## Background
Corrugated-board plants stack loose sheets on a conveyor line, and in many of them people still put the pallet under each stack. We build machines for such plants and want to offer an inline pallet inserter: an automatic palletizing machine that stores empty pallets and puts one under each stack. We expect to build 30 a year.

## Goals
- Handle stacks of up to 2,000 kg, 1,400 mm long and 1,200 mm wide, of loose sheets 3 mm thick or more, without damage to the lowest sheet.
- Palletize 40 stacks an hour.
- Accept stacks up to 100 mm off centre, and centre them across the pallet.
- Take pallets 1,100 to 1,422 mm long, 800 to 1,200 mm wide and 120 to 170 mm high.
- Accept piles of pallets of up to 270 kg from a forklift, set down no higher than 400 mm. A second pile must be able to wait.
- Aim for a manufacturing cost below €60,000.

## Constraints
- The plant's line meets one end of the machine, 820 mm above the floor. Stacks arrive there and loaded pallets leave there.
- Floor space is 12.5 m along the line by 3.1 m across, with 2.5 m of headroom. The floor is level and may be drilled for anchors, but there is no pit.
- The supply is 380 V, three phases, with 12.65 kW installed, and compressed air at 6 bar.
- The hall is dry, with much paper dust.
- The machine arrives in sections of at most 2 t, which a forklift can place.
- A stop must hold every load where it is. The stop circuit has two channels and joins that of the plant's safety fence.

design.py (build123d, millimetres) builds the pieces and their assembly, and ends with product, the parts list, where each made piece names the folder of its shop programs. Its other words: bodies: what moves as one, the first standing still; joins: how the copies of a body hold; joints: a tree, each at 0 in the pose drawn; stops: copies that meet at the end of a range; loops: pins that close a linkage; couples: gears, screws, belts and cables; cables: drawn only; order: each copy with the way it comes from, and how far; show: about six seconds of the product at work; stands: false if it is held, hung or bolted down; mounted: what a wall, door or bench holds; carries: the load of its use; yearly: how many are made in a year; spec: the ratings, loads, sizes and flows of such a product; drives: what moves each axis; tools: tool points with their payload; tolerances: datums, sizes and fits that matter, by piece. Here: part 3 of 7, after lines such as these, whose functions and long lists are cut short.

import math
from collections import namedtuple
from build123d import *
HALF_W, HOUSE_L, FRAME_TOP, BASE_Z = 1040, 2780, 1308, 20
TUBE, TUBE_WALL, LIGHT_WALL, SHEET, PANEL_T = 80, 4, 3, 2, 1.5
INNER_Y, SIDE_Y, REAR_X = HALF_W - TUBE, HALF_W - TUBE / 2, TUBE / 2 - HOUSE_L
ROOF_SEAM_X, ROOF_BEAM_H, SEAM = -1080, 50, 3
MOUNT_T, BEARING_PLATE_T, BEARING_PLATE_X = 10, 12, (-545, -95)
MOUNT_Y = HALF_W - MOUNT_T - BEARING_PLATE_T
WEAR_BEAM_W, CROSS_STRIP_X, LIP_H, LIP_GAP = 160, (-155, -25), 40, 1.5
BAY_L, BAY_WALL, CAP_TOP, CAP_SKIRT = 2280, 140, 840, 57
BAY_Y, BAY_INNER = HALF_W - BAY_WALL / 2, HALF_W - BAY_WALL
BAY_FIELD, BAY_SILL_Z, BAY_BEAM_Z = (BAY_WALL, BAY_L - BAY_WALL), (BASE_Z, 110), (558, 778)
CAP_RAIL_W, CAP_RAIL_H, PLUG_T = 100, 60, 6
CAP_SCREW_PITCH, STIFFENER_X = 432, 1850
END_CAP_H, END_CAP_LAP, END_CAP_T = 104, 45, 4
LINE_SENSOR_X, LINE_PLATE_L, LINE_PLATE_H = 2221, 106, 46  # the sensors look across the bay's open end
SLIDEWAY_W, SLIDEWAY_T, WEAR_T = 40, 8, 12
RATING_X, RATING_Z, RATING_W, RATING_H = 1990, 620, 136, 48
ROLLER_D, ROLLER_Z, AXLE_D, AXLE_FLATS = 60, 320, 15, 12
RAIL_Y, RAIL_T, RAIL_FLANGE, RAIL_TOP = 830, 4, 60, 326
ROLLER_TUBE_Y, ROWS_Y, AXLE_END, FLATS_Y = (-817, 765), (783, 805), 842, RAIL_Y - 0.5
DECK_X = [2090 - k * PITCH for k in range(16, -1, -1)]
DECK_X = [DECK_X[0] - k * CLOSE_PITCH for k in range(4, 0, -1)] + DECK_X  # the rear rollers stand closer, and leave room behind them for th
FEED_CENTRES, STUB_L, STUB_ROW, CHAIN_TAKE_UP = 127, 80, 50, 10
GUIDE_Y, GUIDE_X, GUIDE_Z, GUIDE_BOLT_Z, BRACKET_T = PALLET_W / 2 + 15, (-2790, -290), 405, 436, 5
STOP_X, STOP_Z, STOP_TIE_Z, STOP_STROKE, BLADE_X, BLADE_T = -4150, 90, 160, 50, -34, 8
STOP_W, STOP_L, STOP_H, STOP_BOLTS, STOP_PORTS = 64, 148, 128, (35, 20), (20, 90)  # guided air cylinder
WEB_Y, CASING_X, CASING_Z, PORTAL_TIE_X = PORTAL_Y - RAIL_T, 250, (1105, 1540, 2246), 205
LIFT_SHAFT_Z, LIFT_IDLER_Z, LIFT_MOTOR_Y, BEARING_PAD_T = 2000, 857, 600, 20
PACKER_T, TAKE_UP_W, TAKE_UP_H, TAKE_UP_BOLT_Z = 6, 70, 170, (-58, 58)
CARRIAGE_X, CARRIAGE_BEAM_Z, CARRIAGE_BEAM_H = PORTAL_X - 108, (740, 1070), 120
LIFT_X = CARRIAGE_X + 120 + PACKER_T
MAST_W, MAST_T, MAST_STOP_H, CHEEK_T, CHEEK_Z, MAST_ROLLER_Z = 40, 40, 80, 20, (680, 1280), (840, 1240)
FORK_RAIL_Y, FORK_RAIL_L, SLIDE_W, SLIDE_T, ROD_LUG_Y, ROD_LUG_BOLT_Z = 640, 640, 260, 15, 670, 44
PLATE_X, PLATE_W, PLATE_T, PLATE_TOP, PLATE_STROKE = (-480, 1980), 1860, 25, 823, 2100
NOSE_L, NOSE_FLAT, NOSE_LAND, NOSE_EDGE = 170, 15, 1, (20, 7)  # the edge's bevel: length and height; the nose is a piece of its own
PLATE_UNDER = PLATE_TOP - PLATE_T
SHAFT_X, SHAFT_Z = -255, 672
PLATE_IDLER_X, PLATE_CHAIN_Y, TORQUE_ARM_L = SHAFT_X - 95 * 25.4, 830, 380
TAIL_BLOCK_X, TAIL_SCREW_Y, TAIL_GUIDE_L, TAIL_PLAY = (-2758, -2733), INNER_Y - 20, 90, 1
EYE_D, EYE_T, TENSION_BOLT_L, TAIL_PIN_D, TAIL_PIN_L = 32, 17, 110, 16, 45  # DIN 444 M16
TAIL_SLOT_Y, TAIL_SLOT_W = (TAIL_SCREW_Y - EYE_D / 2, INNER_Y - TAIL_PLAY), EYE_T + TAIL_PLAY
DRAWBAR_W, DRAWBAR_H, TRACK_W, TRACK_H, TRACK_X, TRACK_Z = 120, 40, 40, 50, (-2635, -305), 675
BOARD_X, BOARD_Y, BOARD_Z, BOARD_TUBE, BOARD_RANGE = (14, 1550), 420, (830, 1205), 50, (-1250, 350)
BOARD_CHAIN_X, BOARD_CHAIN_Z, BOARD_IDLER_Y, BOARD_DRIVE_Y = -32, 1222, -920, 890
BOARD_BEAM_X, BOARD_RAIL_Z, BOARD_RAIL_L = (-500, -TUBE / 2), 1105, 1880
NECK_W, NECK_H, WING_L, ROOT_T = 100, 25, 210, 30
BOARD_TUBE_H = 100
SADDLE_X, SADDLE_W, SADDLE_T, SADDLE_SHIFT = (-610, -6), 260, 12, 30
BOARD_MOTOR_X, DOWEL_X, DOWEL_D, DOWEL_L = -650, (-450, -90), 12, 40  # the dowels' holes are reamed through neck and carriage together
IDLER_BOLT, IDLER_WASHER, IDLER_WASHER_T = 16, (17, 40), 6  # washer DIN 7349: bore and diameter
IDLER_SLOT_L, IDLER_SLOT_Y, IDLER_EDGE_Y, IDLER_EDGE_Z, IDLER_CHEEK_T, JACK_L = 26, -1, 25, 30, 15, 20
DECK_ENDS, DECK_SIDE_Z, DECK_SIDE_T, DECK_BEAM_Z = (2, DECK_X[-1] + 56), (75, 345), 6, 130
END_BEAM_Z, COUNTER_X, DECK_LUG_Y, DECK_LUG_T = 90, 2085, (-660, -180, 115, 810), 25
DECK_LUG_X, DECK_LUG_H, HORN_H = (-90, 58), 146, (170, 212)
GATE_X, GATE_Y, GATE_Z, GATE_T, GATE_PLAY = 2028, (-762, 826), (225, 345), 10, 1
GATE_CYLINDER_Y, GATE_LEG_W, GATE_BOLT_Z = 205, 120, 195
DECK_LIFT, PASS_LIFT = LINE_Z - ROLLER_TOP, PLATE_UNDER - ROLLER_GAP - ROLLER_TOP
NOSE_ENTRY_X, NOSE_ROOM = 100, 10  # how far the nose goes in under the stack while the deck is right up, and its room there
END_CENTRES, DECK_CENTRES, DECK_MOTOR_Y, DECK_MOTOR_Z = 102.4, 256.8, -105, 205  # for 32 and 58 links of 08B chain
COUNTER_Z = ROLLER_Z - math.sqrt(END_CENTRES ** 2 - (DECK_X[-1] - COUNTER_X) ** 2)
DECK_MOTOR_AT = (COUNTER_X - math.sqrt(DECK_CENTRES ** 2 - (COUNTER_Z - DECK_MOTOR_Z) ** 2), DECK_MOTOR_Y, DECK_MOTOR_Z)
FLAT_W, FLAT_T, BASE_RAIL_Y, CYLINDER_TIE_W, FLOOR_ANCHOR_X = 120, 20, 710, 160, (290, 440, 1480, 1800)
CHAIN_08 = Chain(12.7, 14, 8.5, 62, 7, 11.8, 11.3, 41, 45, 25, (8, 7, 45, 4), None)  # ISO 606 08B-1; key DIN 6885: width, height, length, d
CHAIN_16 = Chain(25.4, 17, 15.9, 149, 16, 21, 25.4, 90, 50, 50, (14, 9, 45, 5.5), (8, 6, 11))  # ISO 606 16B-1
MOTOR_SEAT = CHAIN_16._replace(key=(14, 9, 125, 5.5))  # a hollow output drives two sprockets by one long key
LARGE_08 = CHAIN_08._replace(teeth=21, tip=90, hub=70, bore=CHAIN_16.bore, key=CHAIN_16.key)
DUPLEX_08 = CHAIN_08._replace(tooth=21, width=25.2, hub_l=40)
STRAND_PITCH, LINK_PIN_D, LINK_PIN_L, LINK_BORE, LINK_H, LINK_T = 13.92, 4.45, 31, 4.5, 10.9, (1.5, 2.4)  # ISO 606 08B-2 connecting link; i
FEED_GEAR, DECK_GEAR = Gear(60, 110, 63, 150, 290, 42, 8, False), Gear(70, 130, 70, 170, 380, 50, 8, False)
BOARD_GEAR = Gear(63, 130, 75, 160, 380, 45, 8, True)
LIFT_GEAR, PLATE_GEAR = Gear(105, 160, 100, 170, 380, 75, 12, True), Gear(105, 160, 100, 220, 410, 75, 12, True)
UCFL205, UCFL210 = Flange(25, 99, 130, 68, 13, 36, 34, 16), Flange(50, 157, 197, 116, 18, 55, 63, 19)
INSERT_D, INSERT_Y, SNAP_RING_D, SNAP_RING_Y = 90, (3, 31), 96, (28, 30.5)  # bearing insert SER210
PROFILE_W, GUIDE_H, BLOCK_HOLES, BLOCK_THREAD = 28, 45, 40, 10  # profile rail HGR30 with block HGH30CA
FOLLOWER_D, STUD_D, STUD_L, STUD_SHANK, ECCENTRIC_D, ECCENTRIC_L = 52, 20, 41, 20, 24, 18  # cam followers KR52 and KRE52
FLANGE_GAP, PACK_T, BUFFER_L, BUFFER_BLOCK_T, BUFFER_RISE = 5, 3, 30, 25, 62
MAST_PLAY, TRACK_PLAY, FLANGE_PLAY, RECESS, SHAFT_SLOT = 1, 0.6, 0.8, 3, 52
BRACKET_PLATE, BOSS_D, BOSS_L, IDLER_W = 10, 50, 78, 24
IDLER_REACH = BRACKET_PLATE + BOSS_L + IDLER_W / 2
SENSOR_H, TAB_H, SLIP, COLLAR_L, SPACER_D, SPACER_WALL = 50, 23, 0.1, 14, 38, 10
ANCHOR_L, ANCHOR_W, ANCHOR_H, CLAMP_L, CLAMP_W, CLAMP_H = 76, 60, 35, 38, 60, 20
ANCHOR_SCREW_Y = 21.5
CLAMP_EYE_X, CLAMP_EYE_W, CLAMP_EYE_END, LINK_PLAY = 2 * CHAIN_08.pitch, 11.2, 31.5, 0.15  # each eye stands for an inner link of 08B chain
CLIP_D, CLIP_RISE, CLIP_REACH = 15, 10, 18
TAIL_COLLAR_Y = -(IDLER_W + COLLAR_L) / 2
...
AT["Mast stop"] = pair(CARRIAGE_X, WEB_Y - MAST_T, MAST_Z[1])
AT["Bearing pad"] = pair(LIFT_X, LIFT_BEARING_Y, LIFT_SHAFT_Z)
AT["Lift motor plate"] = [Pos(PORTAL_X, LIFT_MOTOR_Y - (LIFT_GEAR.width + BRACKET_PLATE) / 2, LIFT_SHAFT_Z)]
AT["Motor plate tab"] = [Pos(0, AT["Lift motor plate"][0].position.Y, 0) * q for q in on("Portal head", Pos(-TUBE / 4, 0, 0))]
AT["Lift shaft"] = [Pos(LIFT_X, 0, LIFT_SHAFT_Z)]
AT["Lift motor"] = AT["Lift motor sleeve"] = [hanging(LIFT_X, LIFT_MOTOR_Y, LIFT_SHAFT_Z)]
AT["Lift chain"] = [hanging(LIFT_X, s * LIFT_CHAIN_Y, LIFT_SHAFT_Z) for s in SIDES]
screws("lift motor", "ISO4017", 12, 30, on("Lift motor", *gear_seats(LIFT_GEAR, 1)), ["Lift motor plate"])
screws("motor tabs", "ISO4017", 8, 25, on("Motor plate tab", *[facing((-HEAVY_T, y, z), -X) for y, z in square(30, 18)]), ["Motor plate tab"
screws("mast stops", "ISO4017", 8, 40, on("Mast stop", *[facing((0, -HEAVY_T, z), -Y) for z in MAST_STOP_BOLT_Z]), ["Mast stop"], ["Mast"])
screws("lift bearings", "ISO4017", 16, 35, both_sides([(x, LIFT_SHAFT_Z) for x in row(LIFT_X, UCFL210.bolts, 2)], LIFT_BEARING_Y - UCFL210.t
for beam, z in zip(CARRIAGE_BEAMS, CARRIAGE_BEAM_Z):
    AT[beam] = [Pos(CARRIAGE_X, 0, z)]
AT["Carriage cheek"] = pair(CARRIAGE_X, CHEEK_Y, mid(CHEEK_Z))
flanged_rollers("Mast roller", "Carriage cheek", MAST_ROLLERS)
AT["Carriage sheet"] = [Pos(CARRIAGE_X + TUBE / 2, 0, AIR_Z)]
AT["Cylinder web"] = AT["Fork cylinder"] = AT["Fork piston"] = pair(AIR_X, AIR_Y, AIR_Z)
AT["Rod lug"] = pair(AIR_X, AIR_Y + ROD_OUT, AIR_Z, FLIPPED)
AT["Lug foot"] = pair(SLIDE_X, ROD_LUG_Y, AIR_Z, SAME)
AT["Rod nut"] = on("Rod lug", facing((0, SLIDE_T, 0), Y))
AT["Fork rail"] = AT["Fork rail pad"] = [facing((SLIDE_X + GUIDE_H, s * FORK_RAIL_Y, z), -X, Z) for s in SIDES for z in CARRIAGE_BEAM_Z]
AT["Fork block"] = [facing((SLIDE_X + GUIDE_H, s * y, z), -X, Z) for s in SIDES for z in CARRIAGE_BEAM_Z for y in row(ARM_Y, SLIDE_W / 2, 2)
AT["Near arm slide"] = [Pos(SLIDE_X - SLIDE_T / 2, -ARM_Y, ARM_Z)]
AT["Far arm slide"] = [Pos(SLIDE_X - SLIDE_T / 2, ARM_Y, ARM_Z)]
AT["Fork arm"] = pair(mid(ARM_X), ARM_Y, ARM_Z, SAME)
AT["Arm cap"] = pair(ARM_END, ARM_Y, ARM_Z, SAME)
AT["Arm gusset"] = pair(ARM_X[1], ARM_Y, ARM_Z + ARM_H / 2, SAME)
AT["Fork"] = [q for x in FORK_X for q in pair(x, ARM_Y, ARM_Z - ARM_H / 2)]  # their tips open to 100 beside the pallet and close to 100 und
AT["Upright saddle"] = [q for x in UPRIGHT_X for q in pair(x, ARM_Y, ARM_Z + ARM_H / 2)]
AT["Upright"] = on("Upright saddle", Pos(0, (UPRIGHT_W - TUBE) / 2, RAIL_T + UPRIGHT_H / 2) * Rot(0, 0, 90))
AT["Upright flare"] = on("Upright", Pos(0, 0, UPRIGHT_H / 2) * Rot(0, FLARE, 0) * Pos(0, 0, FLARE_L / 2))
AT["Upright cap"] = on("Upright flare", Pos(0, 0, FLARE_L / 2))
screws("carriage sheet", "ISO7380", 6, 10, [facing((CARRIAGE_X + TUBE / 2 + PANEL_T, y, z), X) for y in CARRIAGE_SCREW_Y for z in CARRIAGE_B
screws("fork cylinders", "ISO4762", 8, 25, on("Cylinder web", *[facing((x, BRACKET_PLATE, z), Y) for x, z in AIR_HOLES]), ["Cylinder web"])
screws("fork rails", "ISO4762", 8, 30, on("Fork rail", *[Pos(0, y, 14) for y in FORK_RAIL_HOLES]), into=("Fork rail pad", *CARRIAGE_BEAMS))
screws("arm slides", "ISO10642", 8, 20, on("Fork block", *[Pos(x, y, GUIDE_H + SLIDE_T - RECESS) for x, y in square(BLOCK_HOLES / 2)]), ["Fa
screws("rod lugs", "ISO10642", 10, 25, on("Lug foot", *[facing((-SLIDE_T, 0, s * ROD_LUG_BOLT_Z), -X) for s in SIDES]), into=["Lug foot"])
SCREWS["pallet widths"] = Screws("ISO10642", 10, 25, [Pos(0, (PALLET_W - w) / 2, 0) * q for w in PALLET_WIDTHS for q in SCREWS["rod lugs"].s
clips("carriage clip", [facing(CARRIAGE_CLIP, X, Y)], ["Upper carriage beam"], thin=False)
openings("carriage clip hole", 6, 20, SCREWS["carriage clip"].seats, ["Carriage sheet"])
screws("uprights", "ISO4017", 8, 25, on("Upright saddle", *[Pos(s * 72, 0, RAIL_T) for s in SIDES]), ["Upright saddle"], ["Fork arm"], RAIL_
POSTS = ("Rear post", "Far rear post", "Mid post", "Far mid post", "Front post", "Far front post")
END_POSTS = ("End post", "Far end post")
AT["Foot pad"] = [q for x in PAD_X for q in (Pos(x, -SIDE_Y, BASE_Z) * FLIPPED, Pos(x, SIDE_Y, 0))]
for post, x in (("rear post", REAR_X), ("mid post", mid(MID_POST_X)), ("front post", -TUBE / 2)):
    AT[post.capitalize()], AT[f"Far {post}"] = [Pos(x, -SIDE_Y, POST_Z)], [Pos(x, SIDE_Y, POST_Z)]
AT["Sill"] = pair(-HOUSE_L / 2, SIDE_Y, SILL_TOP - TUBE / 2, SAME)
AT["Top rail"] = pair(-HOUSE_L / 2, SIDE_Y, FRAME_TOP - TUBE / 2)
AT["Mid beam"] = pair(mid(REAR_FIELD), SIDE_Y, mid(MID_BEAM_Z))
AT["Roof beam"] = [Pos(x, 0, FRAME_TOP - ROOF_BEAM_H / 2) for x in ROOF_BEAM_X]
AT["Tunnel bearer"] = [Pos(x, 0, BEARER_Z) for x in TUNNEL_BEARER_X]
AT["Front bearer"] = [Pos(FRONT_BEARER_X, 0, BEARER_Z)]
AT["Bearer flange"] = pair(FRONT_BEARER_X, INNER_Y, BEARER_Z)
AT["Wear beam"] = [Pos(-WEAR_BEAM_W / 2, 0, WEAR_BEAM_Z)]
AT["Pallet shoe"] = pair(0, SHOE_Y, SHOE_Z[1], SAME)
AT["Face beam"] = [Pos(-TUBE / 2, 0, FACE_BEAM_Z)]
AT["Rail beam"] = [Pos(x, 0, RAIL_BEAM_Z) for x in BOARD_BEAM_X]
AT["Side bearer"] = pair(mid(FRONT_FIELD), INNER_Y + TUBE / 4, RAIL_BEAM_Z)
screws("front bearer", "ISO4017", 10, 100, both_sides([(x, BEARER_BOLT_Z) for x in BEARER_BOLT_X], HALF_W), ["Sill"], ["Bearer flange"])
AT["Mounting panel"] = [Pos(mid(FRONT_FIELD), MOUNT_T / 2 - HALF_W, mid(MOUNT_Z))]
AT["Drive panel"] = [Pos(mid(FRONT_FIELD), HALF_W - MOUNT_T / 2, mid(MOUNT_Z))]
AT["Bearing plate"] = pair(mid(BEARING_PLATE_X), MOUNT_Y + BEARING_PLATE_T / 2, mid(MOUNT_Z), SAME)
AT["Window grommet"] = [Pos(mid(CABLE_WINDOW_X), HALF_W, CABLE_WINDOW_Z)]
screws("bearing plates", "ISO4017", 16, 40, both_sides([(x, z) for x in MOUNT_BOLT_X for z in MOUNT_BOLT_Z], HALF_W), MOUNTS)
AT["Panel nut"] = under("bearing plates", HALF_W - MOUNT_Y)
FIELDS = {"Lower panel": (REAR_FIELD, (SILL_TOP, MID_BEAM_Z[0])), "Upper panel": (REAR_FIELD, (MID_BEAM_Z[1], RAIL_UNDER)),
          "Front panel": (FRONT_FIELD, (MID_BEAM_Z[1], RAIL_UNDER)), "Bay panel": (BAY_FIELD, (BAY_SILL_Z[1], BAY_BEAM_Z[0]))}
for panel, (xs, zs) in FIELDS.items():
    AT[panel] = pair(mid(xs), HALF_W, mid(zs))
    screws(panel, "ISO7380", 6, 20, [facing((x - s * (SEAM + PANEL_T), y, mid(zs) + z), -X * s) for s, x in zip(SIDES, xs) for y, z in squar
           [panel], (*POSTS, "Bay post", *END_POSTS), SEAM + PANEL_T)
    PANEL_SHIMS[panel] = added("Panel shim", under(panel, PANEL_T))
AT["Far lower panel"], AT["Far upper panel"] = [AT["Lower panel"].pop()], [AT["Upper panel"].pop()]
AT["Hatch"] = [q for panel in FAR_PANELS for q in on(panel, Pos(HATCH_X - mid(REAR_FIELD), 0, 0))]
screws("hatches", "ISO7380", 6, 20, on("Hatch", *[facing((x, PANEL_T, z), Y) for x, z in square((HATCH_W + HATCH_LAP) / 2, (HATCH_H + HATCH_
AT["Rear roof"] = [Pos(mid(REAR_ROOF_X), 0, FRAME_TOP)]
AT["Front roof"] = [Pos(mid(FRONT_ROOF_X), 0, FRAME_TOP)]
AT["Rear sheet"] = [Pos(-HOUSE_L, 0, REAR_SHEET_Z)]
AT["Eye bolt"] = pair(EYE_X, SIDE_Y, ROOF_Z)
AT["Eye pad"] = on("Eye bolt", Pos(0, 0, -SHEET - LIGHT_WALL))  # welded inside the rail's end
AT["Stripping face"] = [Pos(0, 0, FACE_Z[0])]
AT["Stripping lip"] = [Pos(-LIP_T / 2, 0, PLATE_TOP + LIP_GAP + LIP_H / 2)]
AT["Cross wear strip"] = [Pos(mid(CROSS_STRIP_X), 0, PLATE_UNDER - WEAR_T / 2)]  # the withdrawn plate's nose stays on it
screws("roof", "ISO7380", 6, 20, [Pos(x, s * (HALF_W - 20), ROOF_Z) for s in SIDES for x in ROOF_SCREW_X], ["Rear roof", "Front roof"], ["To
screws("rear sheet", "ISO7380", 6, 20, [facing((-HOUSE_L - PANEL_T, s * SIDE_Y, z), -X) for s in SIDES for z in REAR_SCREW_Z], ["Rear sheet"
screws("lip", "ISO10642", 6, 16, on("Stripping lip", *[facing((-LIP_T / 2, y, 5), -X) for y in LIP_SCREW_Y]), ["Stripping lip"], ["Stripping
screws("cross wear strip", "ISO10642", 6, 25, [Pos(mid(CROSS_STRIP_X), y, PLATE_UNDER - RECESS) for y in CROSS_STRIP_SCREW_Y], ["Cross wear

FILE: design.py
def make_bay_post():
    with BuildPart() as p:
        box_tube("Z", BAY_WALL, BAY_WALL, BAY_BEAM_Z[1] - BASE_Z, HEAVY_T)
        screw_holes(p, "Bay post")
    return p.part


def make_end_post():
    height = BAY_BEAM_Z[1] - BASE_Z
    with BuildPart() as p:
        box_tube("Z", BAY_WALL, BAY_WALL, height)
        rod(18, Y, (0, BAY_WALL), (0, 0, height / 2 - 25), mode=CUT)  # vent
        screw_holes(p, "End post")
    return p.part


def make_far_end_post():
    with BuildPart() as p:
        add(make_end_post())
        mirror(about=Plane.XZ, mode=Mode.REPLACE)
    return p.part


def make_crush_sleeve():
    """Welded through a hollow section, so that a bolt can be drawn tight across it."""
    with BuildPart() as p:
        rod(PIPE_D, Z, (-TUBE, 0))
        rod(PIPE_D - 2 * PIPE_WALL, Z, (-TUBE, 0), mode=CUT)
    return p.part


def make_bay_sill():
    with BuildPart() as p:
        box_tube("X", size(BAY_FIELD), BAY_WALL, size(BAY_SILL_Z), LIGHT_WALL)
        screw_holes(p, "Bay sill")
    return p.part


def make_bay_beam():
    with BuildPart() as p:
        box_tube("X", size(BAY_FIELD), BAY_WALL, size(BAY_BEAM_Z))
        screw_holes(p, "Bay beam")
    return p.part


def make_rating_plate():
    with BuildPart() as p:
        block(RATING_W, (-PANEL_T, 0), RATING_H)
        fillet(p.edges().filter_by(Axis.Y), 4)
        screw_holes(p, "Rating plate")
    return p.part


def make_bay_tie():
    with BuildPart() as p:
        box_tube("Y", 100, 2 * BAY_INNER, 50, LIGHT_WALL)
    return p.part


def make_cap_rail():
    with BuildPart() as p:
        box_tube("X", BAY_L - PLUG_T, CAP_RAIL_W, CAP_RAIL_H, LIGHT_WALL)
        screw_holes(p, "Cap rail")
    return p.part


def make_rail_plug():
    with BuildPart() as p:
        block((-PLUG_T, 0), CAP_RAIL_W, CAP_RAIL_H - END_CAP_T)
        fillet(p.edges().filter_by(Axis.X), LIGHT_WALL)
        screw_holes(p, "Rail plug")
    return p.part


def make_slideway():
    with BuildPart() as p:
        block(BAY_L, SLIDEWAY_W, SLIDEWAY_T)
        screw_holes(p, "Slideway")
    return p.part


def make_wear_strip():
    """Its ends are bevelled as ramps for the plate's nose."""
    a, b = BAY_L / 2 - 5, WEAR_T / 2
    with BuildPart() as p:
        plate([(-a, -b), (a, -b), (a - WEAR_T, b), (WEAR_T - a, b)], SLIDEWAY_W, Plane.XY)
        screw_holes(p, "Wear strip")
    return p.part


def make_rail_cap():
    with BuildPart() as p:
        folded([(SHEET, -CAP_SKIRT), (SHEET, 0), (-BAY_WALL, 0), (-BAY_WALL, PLATE_TOP + 2 - CAP_TOP)], SHEET, BAY_L - 2 * (END_CAP_T + 1), Plane.YZ)
        screw_holes(p, "Rail cap")
    return p.part


def make_end_cap():
    """An angle over the post's corner, whose top laps the rail cap's end."""
    with BuildPart() as p:
        folded([(END_CAP_T, -END_CAP_H), (END_CAP_T, END_CAP_T), (-END_CAP_LAP, END_CAP_T)], END_CAP_T, BAY_WALL + 2 * SHEET, Plane.XZ)
        fillet(p.edges().filter_by(Axis.X).group_by(Axis.Z)[0], 4)
        screw_holes(p, "End cap")
    return p.part


def make_far_end_cap():
    with BuildPart() as p:
        add(make_end_cap())
        mirror(about=Plane.XZ, mode=Mode.REPLACE)
    return p.part


def make_line_sensor_plate():
    """It stands on the end cap and reaches back over the rail cap."""
    with BuildPart() as p:
        block(LINE_PLATE_L, (0, BRACKET_T), (0, LINE_PLATE_H))
        screw_holes(p, "Line sensor plate")
    return p.part


def make_end_foot():
    with BuildPart() as p:
        folded([(0, 178), (0, 0), (95, 0)], HEAVY_T, 130, Plane.XZ)
        rod(CLEARANCE[16], Z, (0, HEAVY_T), *[(66, s * 38, 0) for s in SIDES], mode=CUT)  # for M16 floor anchors
        screw_holes(p, "End foot")
    return p.part


def make_wall_stiffener():
    with BuildPart() as p:
        folded([(-92, 60), (-92, 0), (92, 0), (92, 60)], RAIL_T, size(BAY_OPENING) - 2, Plane.XY)
        screw_holes(p, "Wall stiffener")
    return p.part


def make_stiffener_tab():
    with BuildPart() as p:
        block(164, (0, BRACKET_PLATE), 50)
        screw_holes(p, "Stiffener tab")
    return p.part


BAY_OPENING, BAY_POST_Z = FIELDS["Bay panel"][1], mid((BASE_Z, BAY_BEAM_Z[1]))
CAP_RAIL_Y, CAP_RAIL_Z, SLIDEWAY_Y = HALF_W - CAP_RAIL_W / 2, BAY_BEAM_Z[1] + CAP_RAIL_H / 2, BAY_INNER + SLIDEWAY_W / 2
POST_CLIP = Vector(BAY_WALL / 2, BAY_INNER - CLIP_RISE, 250)
AT["Post pad"] = pair(BAY_WALL / 2, BAY_Y, 0) + pair(BAY_L - BAY_WALL / 2, BAY_Y, 0)
AT["Bay post"] = pair(BAY_WALL / 2, BAY_Y, BAY_POST_Z, SAME)
AT["End post"] = [Pos(BAY_L - BAY_WALL / 2, -BAY_Y, BAY_POST_Z)]
AT["Far end post"] = [Pos(BAY_L - BAY_WALL / 2, BAY_Y, BAY_POST_Z)]
AT["Bay sill"] = pair(BAY_L / 2, BAY_Y, mid(BAY_SILL_Z))
AT["Bay beam"] = pair(BAY_L / 2, BAY_Y, mid(BAY_BEAM_Z))
AT["Rating plate"] = [Pos(RATING_X, -HALF_W, RATING_Z)]
AT["Bay tie"] = [Pos(BAY_L - 56, 0, BASE_Z + 25)]
AT["Cap rail"] = pair((BAY_L - PLUG_T) / 2, CAP_RAIL_Y, CAP_RAIL_Z, FLIPPED)
AT["Rail plug"] = pair(BAY_L, CAP_RAIL_Y, CAP_RAIL_Z, FLIPPED)
AT["Slideway"] = pair(BAY_L / 2, SLIDEWAY_Y, BAY_BEAM_Z[1] + SLIDEWAY_T / 2)
AT["Wear strip"] = [q * Rot(90, 0, 0) for q in pair(BAY_L / 2, SLIDEWAY_Y, PLATE_UNDER - WEAR_T / 2)]
AT["Rail cap"] = pair(BAY_L / 2, HALF_W, CAP_TOP)
AT["End cap"], AT["Far end cap"] = ([q] for q in pair(BAY_L, BAY_Y, CAP_TOP, SAME))
AT["End foot"] = pair(BAY_L, BAY_Y, 0, SAME)
AT["Wall stiffener"] = pair(STIFFENER_X, BAY_INNER, mid(BAY_OPENING))
AT["Stiffener tab"] = on("Wall stiffener", *[Pos(0, RAIL_T, s * (size(BAY_OPENING) / 2 - 25)) for s in SIDES])
screws("bay", "ISO4017", 10, 110, [facing((-TUBE, s * (SIDE_Y - 15), z), -X) for s in SIDES for z in BAY_BOLT_Z], POSTS, ["Bay post"], TUBE)
AT["Crush sleeve"] = SCREWS["front bearer"].seats + SCREWS["bay"].seats
openings("crush sleeves", 16, TUBE, AT["Crush sleeve"], ("Sill", *POSTS))
screws("wear strips", "ISO10642", 6, 16, on("Wear strip", *[facing((x, WEAR_T / 2 - RECESS, 0), Y) for x in STRIP_SCREW_X]), ["Wear strip"], ["Slideway"])
screws("rail caps", "ISO7380", 6, 20, both_sides([(x, CAP_SCREW_Z) for x in row(BAY_L / 2, CAP_SCREW_PITCH, 6)], HALF_W + SHEET), ["Rail cap"], ["Cap rail"], SHEET)
for job, z, walls, grip in (("end cap tops", CAP_RAIL_Z, ["Rail plug"], 0), ("end caps", 758, END_POSTS, END_CAP_T)):
    screws(job, "ISO7380", 6, 20, [facing((BAY_L + END_CAP_T, s * (HALF_W - 25), z), X) for s in SIDES], ["End cap"], walls, grip)
screws("rating plate", "ISO7380", 4, 8, on("Rating plate", *[facing((x, -PANEL_T, z), -Y) for x, z in square(RATING_W / 2 - 10, RATING_H / 2 - 10)]), ["Rating plate"], ["Bay beam"])
screws("end feet", "ISO4017", 8, 25, on("End foot", *[facing((HEAVY_T, s * 42, 60), X) for s in SIDES]), ["End foot"], END_POSTS, HEAVY_T)
screws("stiffeners", "ISO4017", 10, 16, on("Stiffener tab", *[facing((s * 64, -RAIL_T, 0), -Y) for s in SIDES]), ["Wall stiffener"], ["Stiffener tab"])
clips("post clip", [facing(POST_CLIP, -Y, Z)], ["Bay post"])
clips("line clips", [facing((2160, s * (BAY_INNER - CLIP_RISE), 500), Y * -s, X) for s in SIDES], END_POSTS)


# ---------------------------------------------------------------- Plate and its drive

DRAWBAR_X, DRAWBAR_Z = PLATE_X[0] + DRAWBAR_W / 2, PLATE_UNDER - DRAWBAR_H / 2
DRAWBAR_Y = INNER_Y - TRACK_W - FLANGE_GAP - PACK_T
PLATE_MOTOR_Y = HALF_W + BOSS_L + BRACKET_PLATE + PLATE_GEAR.width / 2
TRACK_ROLLERS = [(s * 32, 0, z) for s in SIDES for z in ((TRACK_H + FOLLOWER_D) / 2, -(TRACK_H + FOLLOWER_D) / 2 - TRACK_PLAY)]
PLATE_KEYS = {MOTOR_SEAT: [PLATE_MOTOR_Y], CHAIN_16: [s * (PLATE_CHAIN_Y - key_offset(CHAIN_16)) for s in SIDES]}
TRACK_BLOCK_X = -600
NOSE_SECTION = [(-NOSE_L, 0), (0, 0), (0, NOSE_LAND), (-NOSE_EDGE[0], NOSE_EDGE[1]), (NOSE_FLAT - NOSE_L, PLATE_T), (-NOSE_L, PLATE_T)]


def make_plate():
    """It spans the bay under the rated stack."""
    with BuildPart() as p:
        block((-size(PLATE_X) / 2, size(PLATE_X) / 2 - NOSE_L), PLATE_W, (0, PLATE_T))
        rod(40, Z, (0, PLATE_T), (-WEAR_BEAM_W - SENSOR_H - mid(PLATE_X), PLATE_SENSOR_Y, 0), mode=CUT)  # the end switch sees this hole
        screw_holes(p, "Plate")
    return p.part


def make_plate_nose():
    """A wedge that goes in under the stack. It is butt-welded to the plate from both sides, and ground flush before the coat."""
    with BuildPart() as p:
        plate(NOSE_SECTION, PLATE_W, Plane.XZ)
    return p.part


def make_drawbar():
    with BuildPart() as p:
        box_tube("Y", DRAWBAR_W, 2 * (DRAWBAR_Y - CHEEK_T), DRAWBAR_H, THICK_WALL)
        screw_holes(p, "Drawbar")
    return p.part


def make_drawbar_cheek():
    with BuildPart() as p:
        block(DRAWBAR_W, (-CHEEK_T, 0), (-82, PLATE_UNDER - TRACK_Z))
        fillet(p.edges().filter_by(Axis.Y), 6)
        for q in TRACK_ROLLERS:
            bore(ECCENTRIC_D, Y, (-CHEEK_T, 0), q, 0.5)
    return p.part


def make_track():
    with BuildPart() as p:
        block(size(TRACK_X), TRACK_W, TRACK_H)
        screw_holes(p, "Track")
    return p.part


def make_track_block():
    with BuildPart() as p:
        box_tube("Z", TUBE - MOUNT_T, TUBE - MOUNT_T, TRACK_H, BEAM_WALL)
        screw_holes(p, "Track block")
    return p.part


def make_plate_shaft():
    with BuildPart() as p:
        rod(CHAIN_16.bore, Y, (4 - MOUNT_Y, PLATE_MOTOR_Y + PLATE_GEAR.width / 2 + COLLAR_L))
        for seat, places in PLATE_KEYS.items():
            for y in places:
                key_seat(seat, (0, y, 0), Y, -X)
    return p.part


def make_tail_axle():
    """Each end is forked for the eye of a tension bolt."""
    with BuildPart() as p:
        rod(CHAIN_16.bore, Y, 2 * TAIL_SLOT_Y[1])
        for s in SIDES:
            slot(2 * size(TAIL_SLOT_Y) + TAIL_SLOT_W, TAIL_SLOT_W, Plane((0, s * TAIL_SLOT_Y[1], 0), x_dir=Y, z_dir=X), CHAIN_16.bore)
            rod(TAIL_PIN_D, Z, 2 * CHAIN_16.bore, (0, s * TAIL_SCREW_Y, 0), mode=CUT)
    return p.part


def make_tension_bolt():
    with BuildPart() as p:
        rod(EYE_D, Z, EYE_T)
        rod(16, X, (-TENSION_BOLT_L, 0))
        bore(TAIL_PIN_D + SLIP, Z, EYE_T, lead=0.5)
    return p.part


def make_tail_block():
    with BuildPart() as p:
        block(size(TAIL_BLOCK_X), TRACK_W, 90)
        rod(CLEARANCE[16], X, size(TAIL_BLOCK_X), mode=CUT)
    return p.part


def make_tail_guide():
    with BuildPart() as p:
        block(TAIL_GUIDE_L, TRACK_W, FLAT_T)
    return p.part


def make_torque_arm():
    with BuildPart() as p:
        plate([(100, -100), (100, 100), (-100, 100), (-TORQUE_ARM_L - 32, 30), (-TORQUE_ARM_L - 32, -30), (-100, -100)], BRACKET_PLATE, Plane.XZ, 15)
        rod(80, Y, BRACKET_PLATE, mode=CUT)
        screw_holes(p, "Torque arm")
    return p.part


# Two chains pull the drawbar, which rolls above and below a track on each side
PLATE_SENSOR_Y = 700
AT["Plate"] = [Pos(mid(PLATE_X), 0, PLATE_UNDER)]
AT["Plate nose"] = [Pos(PLATE_X[1], 0, PLATE_UNDER)]
AT["Drawbar"] = [Pos(DRAWBAR_X, 0, DRAWBAR_Z)]
AT["Drawbar cheek"] = pair(DRAWBAR_X, DRAWBAR_Y, TRACK_Z)
flanged_rollers("Track roller", "Drawbar cheek", TRACK_ROLLERS)
AT["Track"] = pair(mid(TRACK_X), INNER_Y - TRACK_W / 2, TRACK_Z, FLIPPED)
AT["Track block"] = pair(TRACK_BLOCK_X, INNER_Y + (TUBE - MOUNT_T) / 2, TRACK_Z)
AT["Plate shaft"] = [Pos(SHAFT_X, 0, SHAFT_Z)]
AT["Plate motor"] = AT["Plate motor sleeve"] = [hanging(SHAFT_X, PLATE_MOTOR_Y, SHAFT_Z)]
AT["Torque arm"] = [Pos(SHAFT_X, HALF_W + BOSS_L + BRACKET_PLATE / 2, SHAFT_Z)]

AT["Plate chain"] = pair(PLATE_IDLER_X, PLATE_CHAIN_Y, SHAFT_Z, SAME)
screws("plate", "ISO10642", 8, 35, [Pos(DRAWBAR_X + 20, y, PLATE_TOP) for y in PLATE_SCREW_Y], ["Plate"], ["Drawbar"])
for job, places, walls in (("front tracks", range(2), ("Track block", *POSTS)), ("rear tracks", range(2, 6), ["Mid beam"])):
    screws(job, "ISO10642", 10, 70, both_sides([(TRACK_BLOCK_X - k * TRACK_SCREW_PITCH, TRACK_Z) for k in places], INNER_Y - TRACK_W, -1), ["Track"], walls, TRACK_W)
screws("plate bearings", "ISO4017", 16, 60, both_sides([(x, SHAFT_Z) for x in row(SHAFT_X, UCFL210.bolts, 2)], HALF_W), MOUNTS)
screws("plate motor", "ISO4017", 12, 30, on("Plate motor", *gear_seats(PLATE_GEAR, 1)), ["Torque arm"])
screws("torque arm", "ISO4017", 20, 50, on("Torque arm", facing((-TORQUE_ARM_L, BRACKET_PLATE / 2, 0), Y)), ["Torque arm"])
AT["Bearing nut"] = under("plate bearings", HALF_W - MOUNT_Y + UCFL210.thick)

# The tail axle's ends slide between guides. Two eye bolts draw it back to tension the chains; it bows on their pins, so they carry only tension
AT["Tail axle"] = [Pos(PLATE_IDLER_X, 0, SHAFT_Z)]
AT["Tail idler"] = AT["Tail idler ring"] = pair(PLATE_IDLER_X, PLATE_CHAIN_Y, SHAFT_Z)
AT["Tail block"] = pair(mid(TAIL_BLOCK_X), TAIL_SCREW_Y, SHAFT_Z, SAME)
AT["Tail guide"] = on("Tail block", *[Pos((size(TAIL_BLOCK_X) + TAIL_GUIDE_L) / 2, 0, z) for z in row(0, CHAIN_16.bore + TAIL_PLAY + FLAT_T, 2)])
AT["Tension bolt"] = pair(PLATE_IDLER_X, TAIL_SCREW_Y, SHAFT_Z, SAME)
AT["Tail pin"] = on("Tension bolt", Pos(0, 0, -TAIL_PIN_L / 2))
AT["Tail nut"] = [q for s in SIDES for q in on("Tail block", facing((s * size(TAIL_BLOCK_X) / 2, 0, 0), X * s))]
screws("tail idlers", "ISO4026", 6, 8, on("Tail idler ring", Pos(0, TAIL_COLLAR_Y, CHAIN_16.bore / 2 + 8)))


# ---------------------------------------------------------------- Anchors, buffers and take-up of the plate's and the lift's chains

def make_take_up_plate():
    with BuildPart() as p:
        block(TAKE_UP_W, (-BRACKET_PLATE, 0), TAKE_UP_H)
        fillet(p.edges().filter_by(Axis.Y), 6)
        for z in TAKE_UP_BOLT_Z:
            slot(32, CLEARANCE[12], Plane((0, 0, z), x_dir=Z, z_dir=Y), BRACKET_PLATE)
    return p.part


def make_take_up_pad():
    with BuildPart() as p:
        block(TAKE_UP_W, (0, BEARING_PAD_T), TAKE_UP_H)
        screw_holes(p, "Take up pad")
    return p.part


def make_boss():
    with BuildPart() as p:
        rod(BOSS_D, Z, (0, BOSS_L))
        chamfer(p.edges().filter_by(GeomType.CIRCLE), 1)
        Hole(10)
    return p.part


def end_links(chain, width):
    """The seats of the two pins on an anchor whose groove runs along X."""
    return [facing((s * chain.pitch, width / 2, chain_groove(chain)[1] / 2), Y) for s in SIDES]


def make_chain_anchor():
    """The chain's two end links are pinned in its groove."""
    width, depth = chain_groove(CHAIN_16)
    with BuildPart() as p:
        block(ANCHOR_L, ANCHOR_W, (0, ANCHOR_H))
        block(ANCHOR_L, width, (0, depth), CUT)
        rod(CHAIN_16.pin[0], Y, (-ANCHOR_W, 0), *[q.position for q in end_links(CHAIN_16, ANCHOR_W)], mode=CUT)
        screw_holes(p, "Chain anchor")
    return p.part


def make_anchor_packer():
    """Keeps the chain clear of the drawbar, or of the carriage's beams."""
    with BuildPart() as p:
        block(ANCHOR_L, ANCHOR_W, (-PACKER_T, 0))
        screw_holes(p, "Anchor packer")
    return p.part


def make_buffer_block():
    with BuildPart() as p:
        block((-15, 55), (-BUFFER_RISE, 25), BUFFER_BLOCK_T)
        Hole(4)
    return p.part


AT["Take up plate"] = AT["Take up pad"] = pair(LIFT_X, LIFT_BEARING_Y, LIFT_IDLER_Z)
AT["Boss"] = on("Take up plate", facing((0, -BRACKET_PLATE, 0), -Y)) + [facing((SHAFT_X - TORQUE_ARM_L, HALF_W, SHAFT_Z), Y)]
AT["Large idler"] = AT["Large idler hub"] = on("Take up plate", Pos(0, -IDLER_REACH, 0))
AT["Large sprocket"] = [q for x, y, z in ((SHAFT_X, PLATE_CHAIN_Y, SHAFT_Z), (LIFT_X, LIFT_CHAIN_Y, LIFT_SHAFT_Z)) for q in (hanging(x, -y, z) * TURNED, hanging(x, y, z))]
AT["Large key"] = on("Large sprocket", Pos(0, key_offset(CHAIN_16), 0))
AT["Motor key"] = AT["Plate motor"] + AT["Lift motor"]
AT["Large bearing"] = AT["Large bearing ring"] = [q * TURNED for q in pair(SHAFT_X, MOUNT_Y, SHAFT_Z) + AT["Bearing pad"]]
AT["Chain anchor"] = [facing((DRAWBAR_X, s * PLATE_CHAIN_Y, PLATE_UNDER - DRAWBAR_H - PACKER_T), -Z, X * s) for s in SIDES]
AT["Chain anchor"] += [facing((CARRIAGE_X + TUBE / 2 + PACKER_T, s * LIFT_CHAIN_Y, CARRIAGE_BEAM_Z[1]), X, Z * s) for s in SIDES]
AT["Anchor packer"] = AT["Chain anchor"]
PLATE_BUFFER_X = (PLATE_X[0] - PLATE_STROKE - BUFFER_L, PLATE_X[0] + DRAWBAR_W + BUFFER_L)
PLATE_BUFFER_Z = TRACK_Z + TRACK_H / 2 + BUFFER_RISE
AT["Buffer"] = [facing((x, s * (INNER_Y - 55), PLATE_BUFFER_Z), -X * t) for t, x in zip(SIDES, PLATE_BUFFER_X) for s in SIDES]
AT["Buffer"] += [facing((CARRIAGE_X, s * (WEB_Y - BUFFER_RISE), z), -Z * t) for t, z in zip(SIDES, MAST_Z) for s in SIDES]
AT["Buffer block"] = [facing((x + t * BUFFER_BLOCK_T / 2, s * (INNER_Y - 55), PLATE_BUFFER_Z), X * s, Y * s) for t, x in zip(SIDES, PLATE_BUFFER_X) for s in SIDES]
AT["Buffer block"] += [facing((CARRIAGE_X, s * (WEB_Y - BUFFER_RISE), MAST_Z[0] - BUFFER_BLOCK_T / 2), Z * s, -X) for s in SIDES]
screws("take-up", "ISO4017", 12, 25, on("Take up plate", *[facing((0, -BRACKET_PLATE, z), -Y) for z in TAKE_UP_BOLT_Z]), into=["Take up pad"])
screws("idlers", "ISO4017", 20, 50, on("Large idler", facing((0, -IDLER_W / 2, 0), -Y)))
for job, anchors in (("plate", AT["Chain anchor"][:2]), ("lift", AT["Chain anchor"][2:])):
    pin = f"{job.capitalize()} link pin"
    AT[pin] = [q * seat for q in anchors for seat in end_links(CHAIN_16, ANCHOR_W)]
    AT[f"{pin} nut"] = on(pin, Pos(0, 0, -ANCHOR_W) * FLIPPED)
    openings(pin, CHAIN_16.pin[0], ANCHOR_W, AT[pin], ["Plate chain", "Lift chain"])
    screws(f"{job} anchors", "ISO4762", 8, 50, [q * Pos(x, y, ANCHOR_H) for q in anchors for x, y in square(12, ANCHOR_SCREW_Y)], ["Chain anchor", "Anchor packer"], ["Drawbar", "Upper carriage beam"])


# ---------------------------------------------------------------- Board and its drive

SADDLE_Z = BOARD_RAIL_Z + GUIDE_H
NECK_X, NECK_TOP = (BOARD_BEAM_X[0] - 40, BOARD_X[0]), SADDLE_Z + SADDLE_T + NECK_H
BOARD_FRAME_H = size(BOARD_Z) - 2 * (PANEL_T + bend_radius(PANEL_T))
BOARD_RAIL_X = (BOARD_X[0] + ROOT_T, BOARD_X[1] - PANEL_T - BOARD_TUBE)
BOARD_RAIL_HOLES = row(0, 80, 24)
BOARD_GEAR_X, BOARD_BEARING_X = BOARD_MOTOR_X - BOARD_GEAR.width / 2, BOARD_CHAIN_X - 16 - SLIDE_T
BOARD_KEYS = (BOARD_GEAR_X, BOARD_CHAIN_X + key_offset(DUPLEX_08))
CLAMP_EYE_Z, CLAMP_EYES_W = BOARD_CHAIN_Z - pitch_radius(DUPLEX_08) - NECK_TOP, STRAND_PITCH + CLAMP_EYE_W
IDLER_CHEEK_X = BOARD_CHAIN_X - IDLER_W / 2 - IDLER_WASHER_T - IDLER_CHEEK_T


def make_board_rail_pad():
    return rail_pad("Board rail pad", BOARD_RAIL_L)


def make_board_carriage():
    with BuildPart() as p:
        block(size(SADDLE_X), SADDLE_W, (0, SADDLE_T))
        fillet(p.edges().filter_by(Axis.Z), 6)
        for x in DOWEL_X:
            bore(DOWEL_D, Z, (0, SADDLE_T), (x - mid(SADDLE_X), -SADDLE_SHIFT, 0), 0.5)
        screw_holes(p, "Board carriage")
    return p.part

def make_board_neck():
    """It butts on the board's root, and its wing is welded along the root and the upper tube, above and below."""
    a, b = size(NECK_X) / 2, BOARD_TUBE / 2
    with BuildPart() as p:
        plate([(-a, -b), (a, -b), (a, b), (a + WING_L, b), (a + WING_L, b + 15), (a + ROOT_T, NECK_W - b), (-a, NECK_W - b)], NECK_H, Plane.XY)
        for x in DOWEL_X:
            bore(DOWEL_D, Z, NECK_H, (x - mid(NECK_X), 0, 0), 0.5)
        screw_holes(p, "Board neck")
    return p.part


def make_board_root():
    with BuildPart() as p:
        block(ROOT_T, BOARD_TUBE, BOARD_FRAME_H)
    return p.part


def make_board_tube():
    with BuildPart() as p:
        box_tube("X", size(BOARD_RAIL_X), BOARD_TUBE, BOARD_TUBE_H)
    return p.part


def make_board_end():
    with BuildPart() as p:
        box_tube("Z", BOARD_TUBE, BOARD_TUBE, BOARD_FRAME_H, LIGHT_WALL)
    return p.part


def make_board_skin():
    with BuildPart() as p:
        tray(size(BOARD_X), size(BOARD_Z), BOARD_TUBE / 2 + PANEL_T, PANEL_T, open_end=True)
    return p.part


def make_far_board_skin():
    end, wing = -size(BOARD_X) / 2, NECK_TOP - NECK_H / 2 - mid(BOARD_Z)
    with BuildPart() as p:
        add(make_board_skin())
        block((end, end + WING_L + 6), 2 * PANEL_T, tuple(row(wing, NECK_H + 12, 2)), CUT)  # for the neck's wing and its welds
    return p.part


def make_chain_clamp():
    """Each end has an eye for each strand, so that the pin of a connecting link is in shear between its own plates."""
    with BuildPart() as p:
        block(CLAMP_L, CLAMP_W, (0, CLAMP_H))
        for y in row(0, STRAND_PITCH, 2):
            block(2 * CLAMP_EYE_END, tuple(row(y, CLAMP_EYE_W, 2)), (0, CLAMP_H))
        rod(LINK_BORE, Y, CLAMP_EYES_W, *[(s * CLAMP_EYE_X, 0, CLAMP_EYE_Z) for s in SIDES], mode=CUT)
        screw_holes(p, "Chain clamp")
    return p.part


def make_connecting_link():
    """Two pins, with a plate outside each strand and the middle plates between the strands."""
    outer, middle = LINK_T
    pins = row(0, DUPLEX_08.pitch, 2)
    flank = (CLAMP_EYES_W + outer) / 2 + LINK_PLAY
    with BuildPart() as p:
        for y, t in ((-flank, outer), (0, middle), (flank, outer)):
            link([(x, LINK_H / 2) for x in pins], t, Plane.XZ.offset(y))
        rod(LINK_PIN_D, Y, LINK_PIN_L, *[(x, 0, 0) for x in pins])
    return p.part


def make_board_chain():
    """It ends in an inner link on each side of the clamp, one pitch from the clamp's eyes."""
    chain, reach = DUPLEX_08, CLAMP_EYE_X + DUPLEX_08.pitch
    with BuildPart() as p:
        add(make_chain(chain, BOARD_DRIVE_Y - BOARD_IDLER_Y))
        with Locations((BOARD_DRIVE_Y - BOARD_Y, 0, -pitch_radius(chain))):
            block(2 * reach + chain.pitch, chain.width, chain.height)
            block(2 * reach - chain.height, chain.width, chain.height, CUT)
            block(2 * reach + chain.height, STRAND_PITCH - CHAIN_08.width, chain.height, CUT)
            rod(LINK_BORE, Y, chain.width, *[(s * reach, 0, 0) for s in SIDES], mode=CUT)
    return p.part


def idler_slot(t):
    slot(IDLER_SLOT_L, CLEARANCE[IDLER_BOLT], Plane((0, IDLER_SLOT_Y, 0), x_dir=Y, z_dir=X), t)  # a set screw pushes the idler along it
    rod(6, Y, (0, IDLER_EDGE_Y), (t / 2, 0, 0), mode=CUT)


def make_idler_bracket():
    with BuildPart() as p:
        block((0, BRACKET_PLATE), (-95, IDLER_EDGE_Y), (-58, IDLER_EDGE_Z))
        fillet(p.edges().filter_by(Axis.X), 8)
        idler_slot(BRACKET_PLATE)
        screw_holes(p, "Idler bracket")
    return p.part


def make_idler_cheek():
    """Both strands pull on the idler while the board pushes; with the bracket it makes a fork for the idler's bolt. It is welded from behind, clear of the chain."""
    with BuildPart() as p:
        block((0, IDLER_CHEEK_T), (-INNER_Y - BOARD_IDLER_Y, IDLER_EDGE_Y), (-IDLER_EDGE_Z, FRAME_TOP - ROOF_BEAM_H - BOARD_CHAIN_Z))
        idler_slot(IDLER_CHEEK_T)
    return p.part


def make_idler_spacer():
    """Its length is dressed at fitting, to suit the weldment."""
    with BuildPart() as p:
        rod(SPACER_D, X, -BOARD_CHAIN_X - IDLER_W / 2)
        rod(SPACER_D - 2 * SPACER_WALL, X, -BOARD_CHAIN_X, mode=CUT)
    return p.part


def make_board_bearing_plate():
    with BuildPart() as p:
        block((0, SLIDE_T), 2 * (INNER_Y - BOARD_DRIVE_Y), (-40, FRAME_TOP - ROOF_BEAM_H - BOARD_CHAIN_Z))
        block((0, SLIDE_T), (BOARD_DRIVE_Y - INNER_Y, -38), (-40, -28), CUT)  # the neck passes here
        rod(40, X, (0, SLIDE_T), mode=CUT)
        screw_holes(p, "Board bearing plate")
    return p.part


def make_board_motor_plate():
    with BuildPart() as p:
        block((0, BRACKET_PLATE), 2 * (INNER_Y - BOARD_DRIVE_Y), (-60, 75))
        rod(40, X, (0, BRACKET_PLATE), mode=CUT)
        screw_holes(p, "Board motor plate")
    return p.part


def make_board_shaft():
    with BuildPart() as p:
        rod(CHAIN_08.bore, X, (BOARD_MOTOR_X - BOARD_GEAR.width - COLLAR_L, BOARD_CHAIN_X + 36))
        for x in BOARD_KEYS:
            key_seat(CHAIN_08, (x, 0, 0), X, Z)
    return p.part


def lengthwise(x, y=BOARD_DRIVE_Y):
    """On one of the two axes of the board's chain."""
    return facing((x, y, BOARD_CHAIN_Z), Z, -Y)


AT["Board rail"] = AT["Board rail pad"] = [Pos(x, 0, BOARD_RAIL_Z) for x in BOARD_BEAM_X]
AT["Board block"] = on("Board rail", *[Pos(0, y, 0) for y in BOARD_BLOCK_Y])
AT["Board carriage"] = [Pos(mid(SADDLE_X), BOARD_Y + SADDLE_SHIFT, SADDLE_Z)]
AT["Board neck"] = [Pos(mid(NECK_X), BOARD_Y, NECK_TOP - NECK_H / 2)]
AT["Dowel"] = [Pos(x, BOARD_Y, NECK_TOP - DOWEL_L) for x in DOWEL_X]
AT["Board root"] = [Pos(BOARD_X[0] + ROOT_T / 2, BOARD_Y, mid(BOARD_Z))]
AT["Board tube"] = [Pos(mid(BOARD_RAIL_X), BOARD_Y, z) for z in row(mid(BOARD_Z), BOARD_FRAME_H - BOARD_TUBE_H, 2)]
AT["Board end"] = [Pos(BOARD_RAIL_X[1] + BOARD_TUBE / 2, BOARD_Y, mid(BOARD_Z))]
AT["Board skin"], AT["Far board skin"] = ([Pos(0, BOARD_Y, 0) * q] for q in pair(mid(BOARD_X), BOARD_TUBE / 2 + PANEL_T, mid(BOARD_Z), FLIPPED))
AT["Chain clamp"] = [facing((BOARD_CHAIN_X, BOARD_Y, NECK_TOP), Z, Y)]
AT["Board chain link"] = on("Chain clamp", *[Pos(s * (CLAMP_EYE_X + DUPLEX_08.pitch / 2), 0, CLAMP_EYE_Z) for s in SIDES])
AT["Idler bracket"] = [Pos(0, BOARD_IDLER_Y, BOARD_CHAIN_Z)]
AT["Idler cheek"] = on("Idler bracket", Pos(IDLER_CHEEK_X, 0, 0))
AT["Idler washer"] = on("Idler bracket", *[facing((x, 0, 0), X) for x in (BRACKET_PLATE, IDLER_CHEEK_X + IDLER_CHEEK_T, IDLER_CHEEK_X - IDLER_WASHER_T)])
AT["Idler spacer"] = [Pos((BOARD_CHAIN_X + IDLER_W / 2) / 2, BOARD_IDLER_Y, BOARD_CHAIN_Z)]
AT["Small idler"] = AT["Small idler hub"] = [lengthwise(BOARD_CHAIN_X, BOARD_IDLER_Y)]
AT["Board bearing plate"] = [Pos(BOARD_BEARING_X, BOARD_DRIVE_Y, BOARD_CHAIN_Z)]
AT["Board motor plate"] = [Pos(BOARD_MOTOR_X, BOARD_DRIVE_Y, BOARD_CHAIN_Z)]
AT["Board shaft"] = [Pos(0, BOARD_DRIVE_Y, BOARD_CHAIN_Z)]
AT["Board motor"] = AT["Board motor sleeve"] = [lengthwise(BOARD_GEAR_X)]
AT["Board chain"] = [lengthwise(BOARD_CHAIN_X)]
AT["Board sprocket"] = [lengthwise(BOARD_CHAIN_X)]
AT["Small bearing"] = AT["Small bearing ring"] = [lengthwise(BOARD_BEARING_X) * TURNED]
AT["Buffer"] += both_sides([(-TUBE / 2, SADDLE_Z + SADDLE_T / 2)], INNER_Y, -1)
SCREWS["buffers"] = Screws("stud", 8, 14, AT["Buffer"][-2:], (), POSTS)
screws("board rails", "ISO4762", 8, 30, on("Board rail", *[Pos(0, y, 14) for y in BOARD_RAIL_HOLES]), into=["Board rail pad", "Rail beam"])
screws("board carriage", "ISO10642", 8, 20, on("Board block", *[Pos(x, y, GUIDE_H + SADDLE_T) for x, y in square(BLOCK_HOLES / 2)]), ["Board carriage"])
screws("board neck", "ISO4017", 10, 35, [Pos(x, BOARD_Y + y, NECK_TOP) for x in NECK_BOLT_X for y in (0, NECK_W - BOARD_TUBE)], ["Board neck"], ["Board carriage"])
screws("chain clamp", "ISO4762", 8, 40, on("Chain clamp", *[Pos(0, s * ANCHOR_SCREW_Y, CLAMP_H) for s in SIDES]), ["Chain clamp"], ["Board neck"])
screws("idler bracket", "ISO10642", 8, 30, on("Idler bracket", *[facing((BRACKET_PLATE, -72, z), X) for z in (-36, 8)]), ["Idler bracket"], ["Front post"], BRACKET_PLATE)
screws("small idler", "ISO4017", IDLER_BOLT, 110, on("Idler bracket", facing((BRACKET_PLATE + IDLER_WASHER_T, 0, 0), X)))
for job, name, t in (("idler jack", "Idler bracket", BRACKET_PLATE), ("cheek jack", "Idler cheek", IDLER_CHEEK_T)):
    screws(job, "ISO4026", 6, JACK_L, on(name, facing((t / 2, IDLER_BOLT / 2 + JACK_L, 0), Y)))
screws("board motor", "ISO4017", 8, 25, on("Board motor", *gear_seats(BOARD_GEAR, 1)), ["Board motor plate"])
screws("board bearing", "ISO4017", 14, 30, on("Small bearing", *[facing((s * UCFL205.bolts / 2, UCFL205.thick, 0), Y) for s in SIDES]), into=["Board bearing plate"])
AT["Idler nut"] = under("small idler", BRACKET_PLATE - IDLER_CHEEK_X + 2 * IDLER_WASHER_T)


# ---------------------------------------------------------------- Deck

END_BEAM_TOP, DECK_BEAM_X = END_BEAM_Z + TUBE / 2, (DECK_ENDS[0] + TUBE / 2, DECK_ENDS[1] - TUBE / 2)
INSERT_AT, GATE_SLOT_AT = Vector(0, 0, COUNTER_Z - END_BEAM_TOP), Vector(GATE_X - COUNTER_X, 0, GATE_Z[0] - 3 - END_BEAM_TOP)
DECK_ROW_Y = DECK_MOTOR_Y + DECK_GEAR.width / 2 + STUB_ROW
COUNTER_KEYS = [y + key_offset(LARGE_08) for y in (-ROWS_Y[1], DECK_ROW_Y)]
GATE_CYLINDER_AT = Vector(DECK_ENDS[1] - TUBE - STOP_W / 2, GATE_CYLINDER_Y, END_BEAM_Z - STOP_TIE_Z + STOP_Z)


def deck_side(name, front):
    """Its front corner is notched to sit on the end beam, and its upper rear corner to clear the plate's nose."""
    end, nose = size(DECK_ENDS) / 2, NOSE_ENTRY_X + NOSE_ROOM - mid(DECK_ENDS)
    with BuildPart() as p:
        side_rail([front * x for x in DECK_X], size(DECK_ENDS), *DECK_SIDE_Z, DECK_SIDE_T, front * mid(DECK_ENDS))
        block((front * (end - TUBE - 1), front * end), 2 * RAIL_FLANGE, (-ROLLER_Z, END_BEAM_TOP - ROLLER_Z), CUT)
        block((-front * end, front * nose), 2 * RAIL_FLANGE, (PLATE_UNDER - NOSE_ROOM - DECK_LIFT - ROLLER_Z, ROLLER_D), CUT)
        screw_holes(p, name)
    return p.part


def make_deck_side():
    return deck_side("Deck side", -1)


def make_far_deck_side():
    return deck_side("Far deck side", 1)


def make_deck_beam():
    with BuildPart() as p:
        box_tube("Y", TUBE, 2 * RAIL_Y, TUBE)
    return p.part


def make_deck_end_beam():
    with BuildPart() as p:
        box_tube("Y", TUBE, 2 * (RAIL_Y + DECK_SIDE_T), TUBE)
        screw_holes(p, "Deck end beam")
    return p.part


def deck_lug_blank():
    """A bearing block whose horn rises between the last two rollers."""
    (rear, front), (low, high), gate = DECK_LUG_X, HORN_H, GATE_SLOT_AT.X
    with BuildPart() as p:
        plate([(front, 0), (front, DECK_LUG_H), (gate + 49, DECK_LUG_H), (gate + 28, low + 5), (gate + 28, high), (gate, high), (gate, low), (gate - 13, low),
               (rear, DECK_LUG_H), (rear, 20), (rear + 20, 0)], DECK_LUG_T, Plane.XZ)
        rod(INSERT_D - 6, Y, DECK_LUG_T, INSERT_AT, mode=CUT)
    return p.part


def make_deck_lug():
    """Bored N7 for its bearing, and slotted to guide the gate."""
    width = GATE_T + GATE_PLAY
    with BuildPart() as p:
        add(deck_lug_blank())
        rod(INSERT_D, Y, DECK_LUG_T, INSERT_AT, mode=CUT)
        chamfer(p.edges().filter_by(GeomType.CIRCLE).sort_by(Axis.Y)[0], 1)
        slot(DECK_LUG_H + width, width, Plane(GATE_SLOT_AT + Z * DECK_LUG_H / 2, x_dir=Z, z_dir=Y), DECK_LUG_T)
        screw_holes(p, "Deck lug")
    return p.part


def make_countershaft():
    with BuildPart() as p:
        rod(LARGE_08.bore, Y, (-ROWS_Y[1] - 10, DECK_LUG_Y[-1] + 12))
        for y in COUNTER_KEYS:
            key_seat(LARGE_08, (0, y, 0), Y, Z)
    return p.part


def make_deck_motor_plate():
    reach, beam = DECK_ENDS[1] - TUBE - DECK_MOTOR_AT[0], END_BEAM_Z - DECK_MOTOR_AT[2]
    with BuildPart() as p:
        plate([(-68, beam - 35), (reach, beam - 35), (reach, beam + 35), (160, beam + 35), (68, 68), (-68, 68)], BRACKET_PLATE, Plane.XZ)
        slot(240 + SHAFT_SLOT, SHAFT_SLOT, Plane((0, 0, -120), x_dir=Z, z_dir=Y), BRACKET_PLATE)  # the motor drops out between its two plates
        take_up_slots(DECK_GEAR.screw, square(DECK_GEAR.holes), X, BRACKET_PLATE)
    return p.part


def make_gate():
    """A bar with a notch over the motor's chain, and a leg down to its cylinder."""
    with BuildPart() as p:
        block(GATE_T, GATE_Y, (0, size(GATE_Z)))
        block(GATE_T, tuple(row(GATE_CYLINDER_Y, GATE_LEG_W, 2)), (GATE_BOLT_Z - 20 - GATE_Z[0], 0))
        block(GATE_T, tuple(row(DECK_ROW_Y, 36, 2)), (0, 48), CUT)
        fillet(p.edges().filter_by(Axis.X), 6)
        screw_holes(p, "Gate")
    return p.part


def make_gate_angle():
    x = GATE_X - GATE_T / 2 - BRACKET_T - GATE_CYLINDER_AT.X
    with BuildPart() as p:
        folded([(x, 65), (x, 0), (22, 0)], BRACKET_T, GATE_LEG_W, Plane.XZ)
        screw_holes(p, "Gate angle")
    return p.part
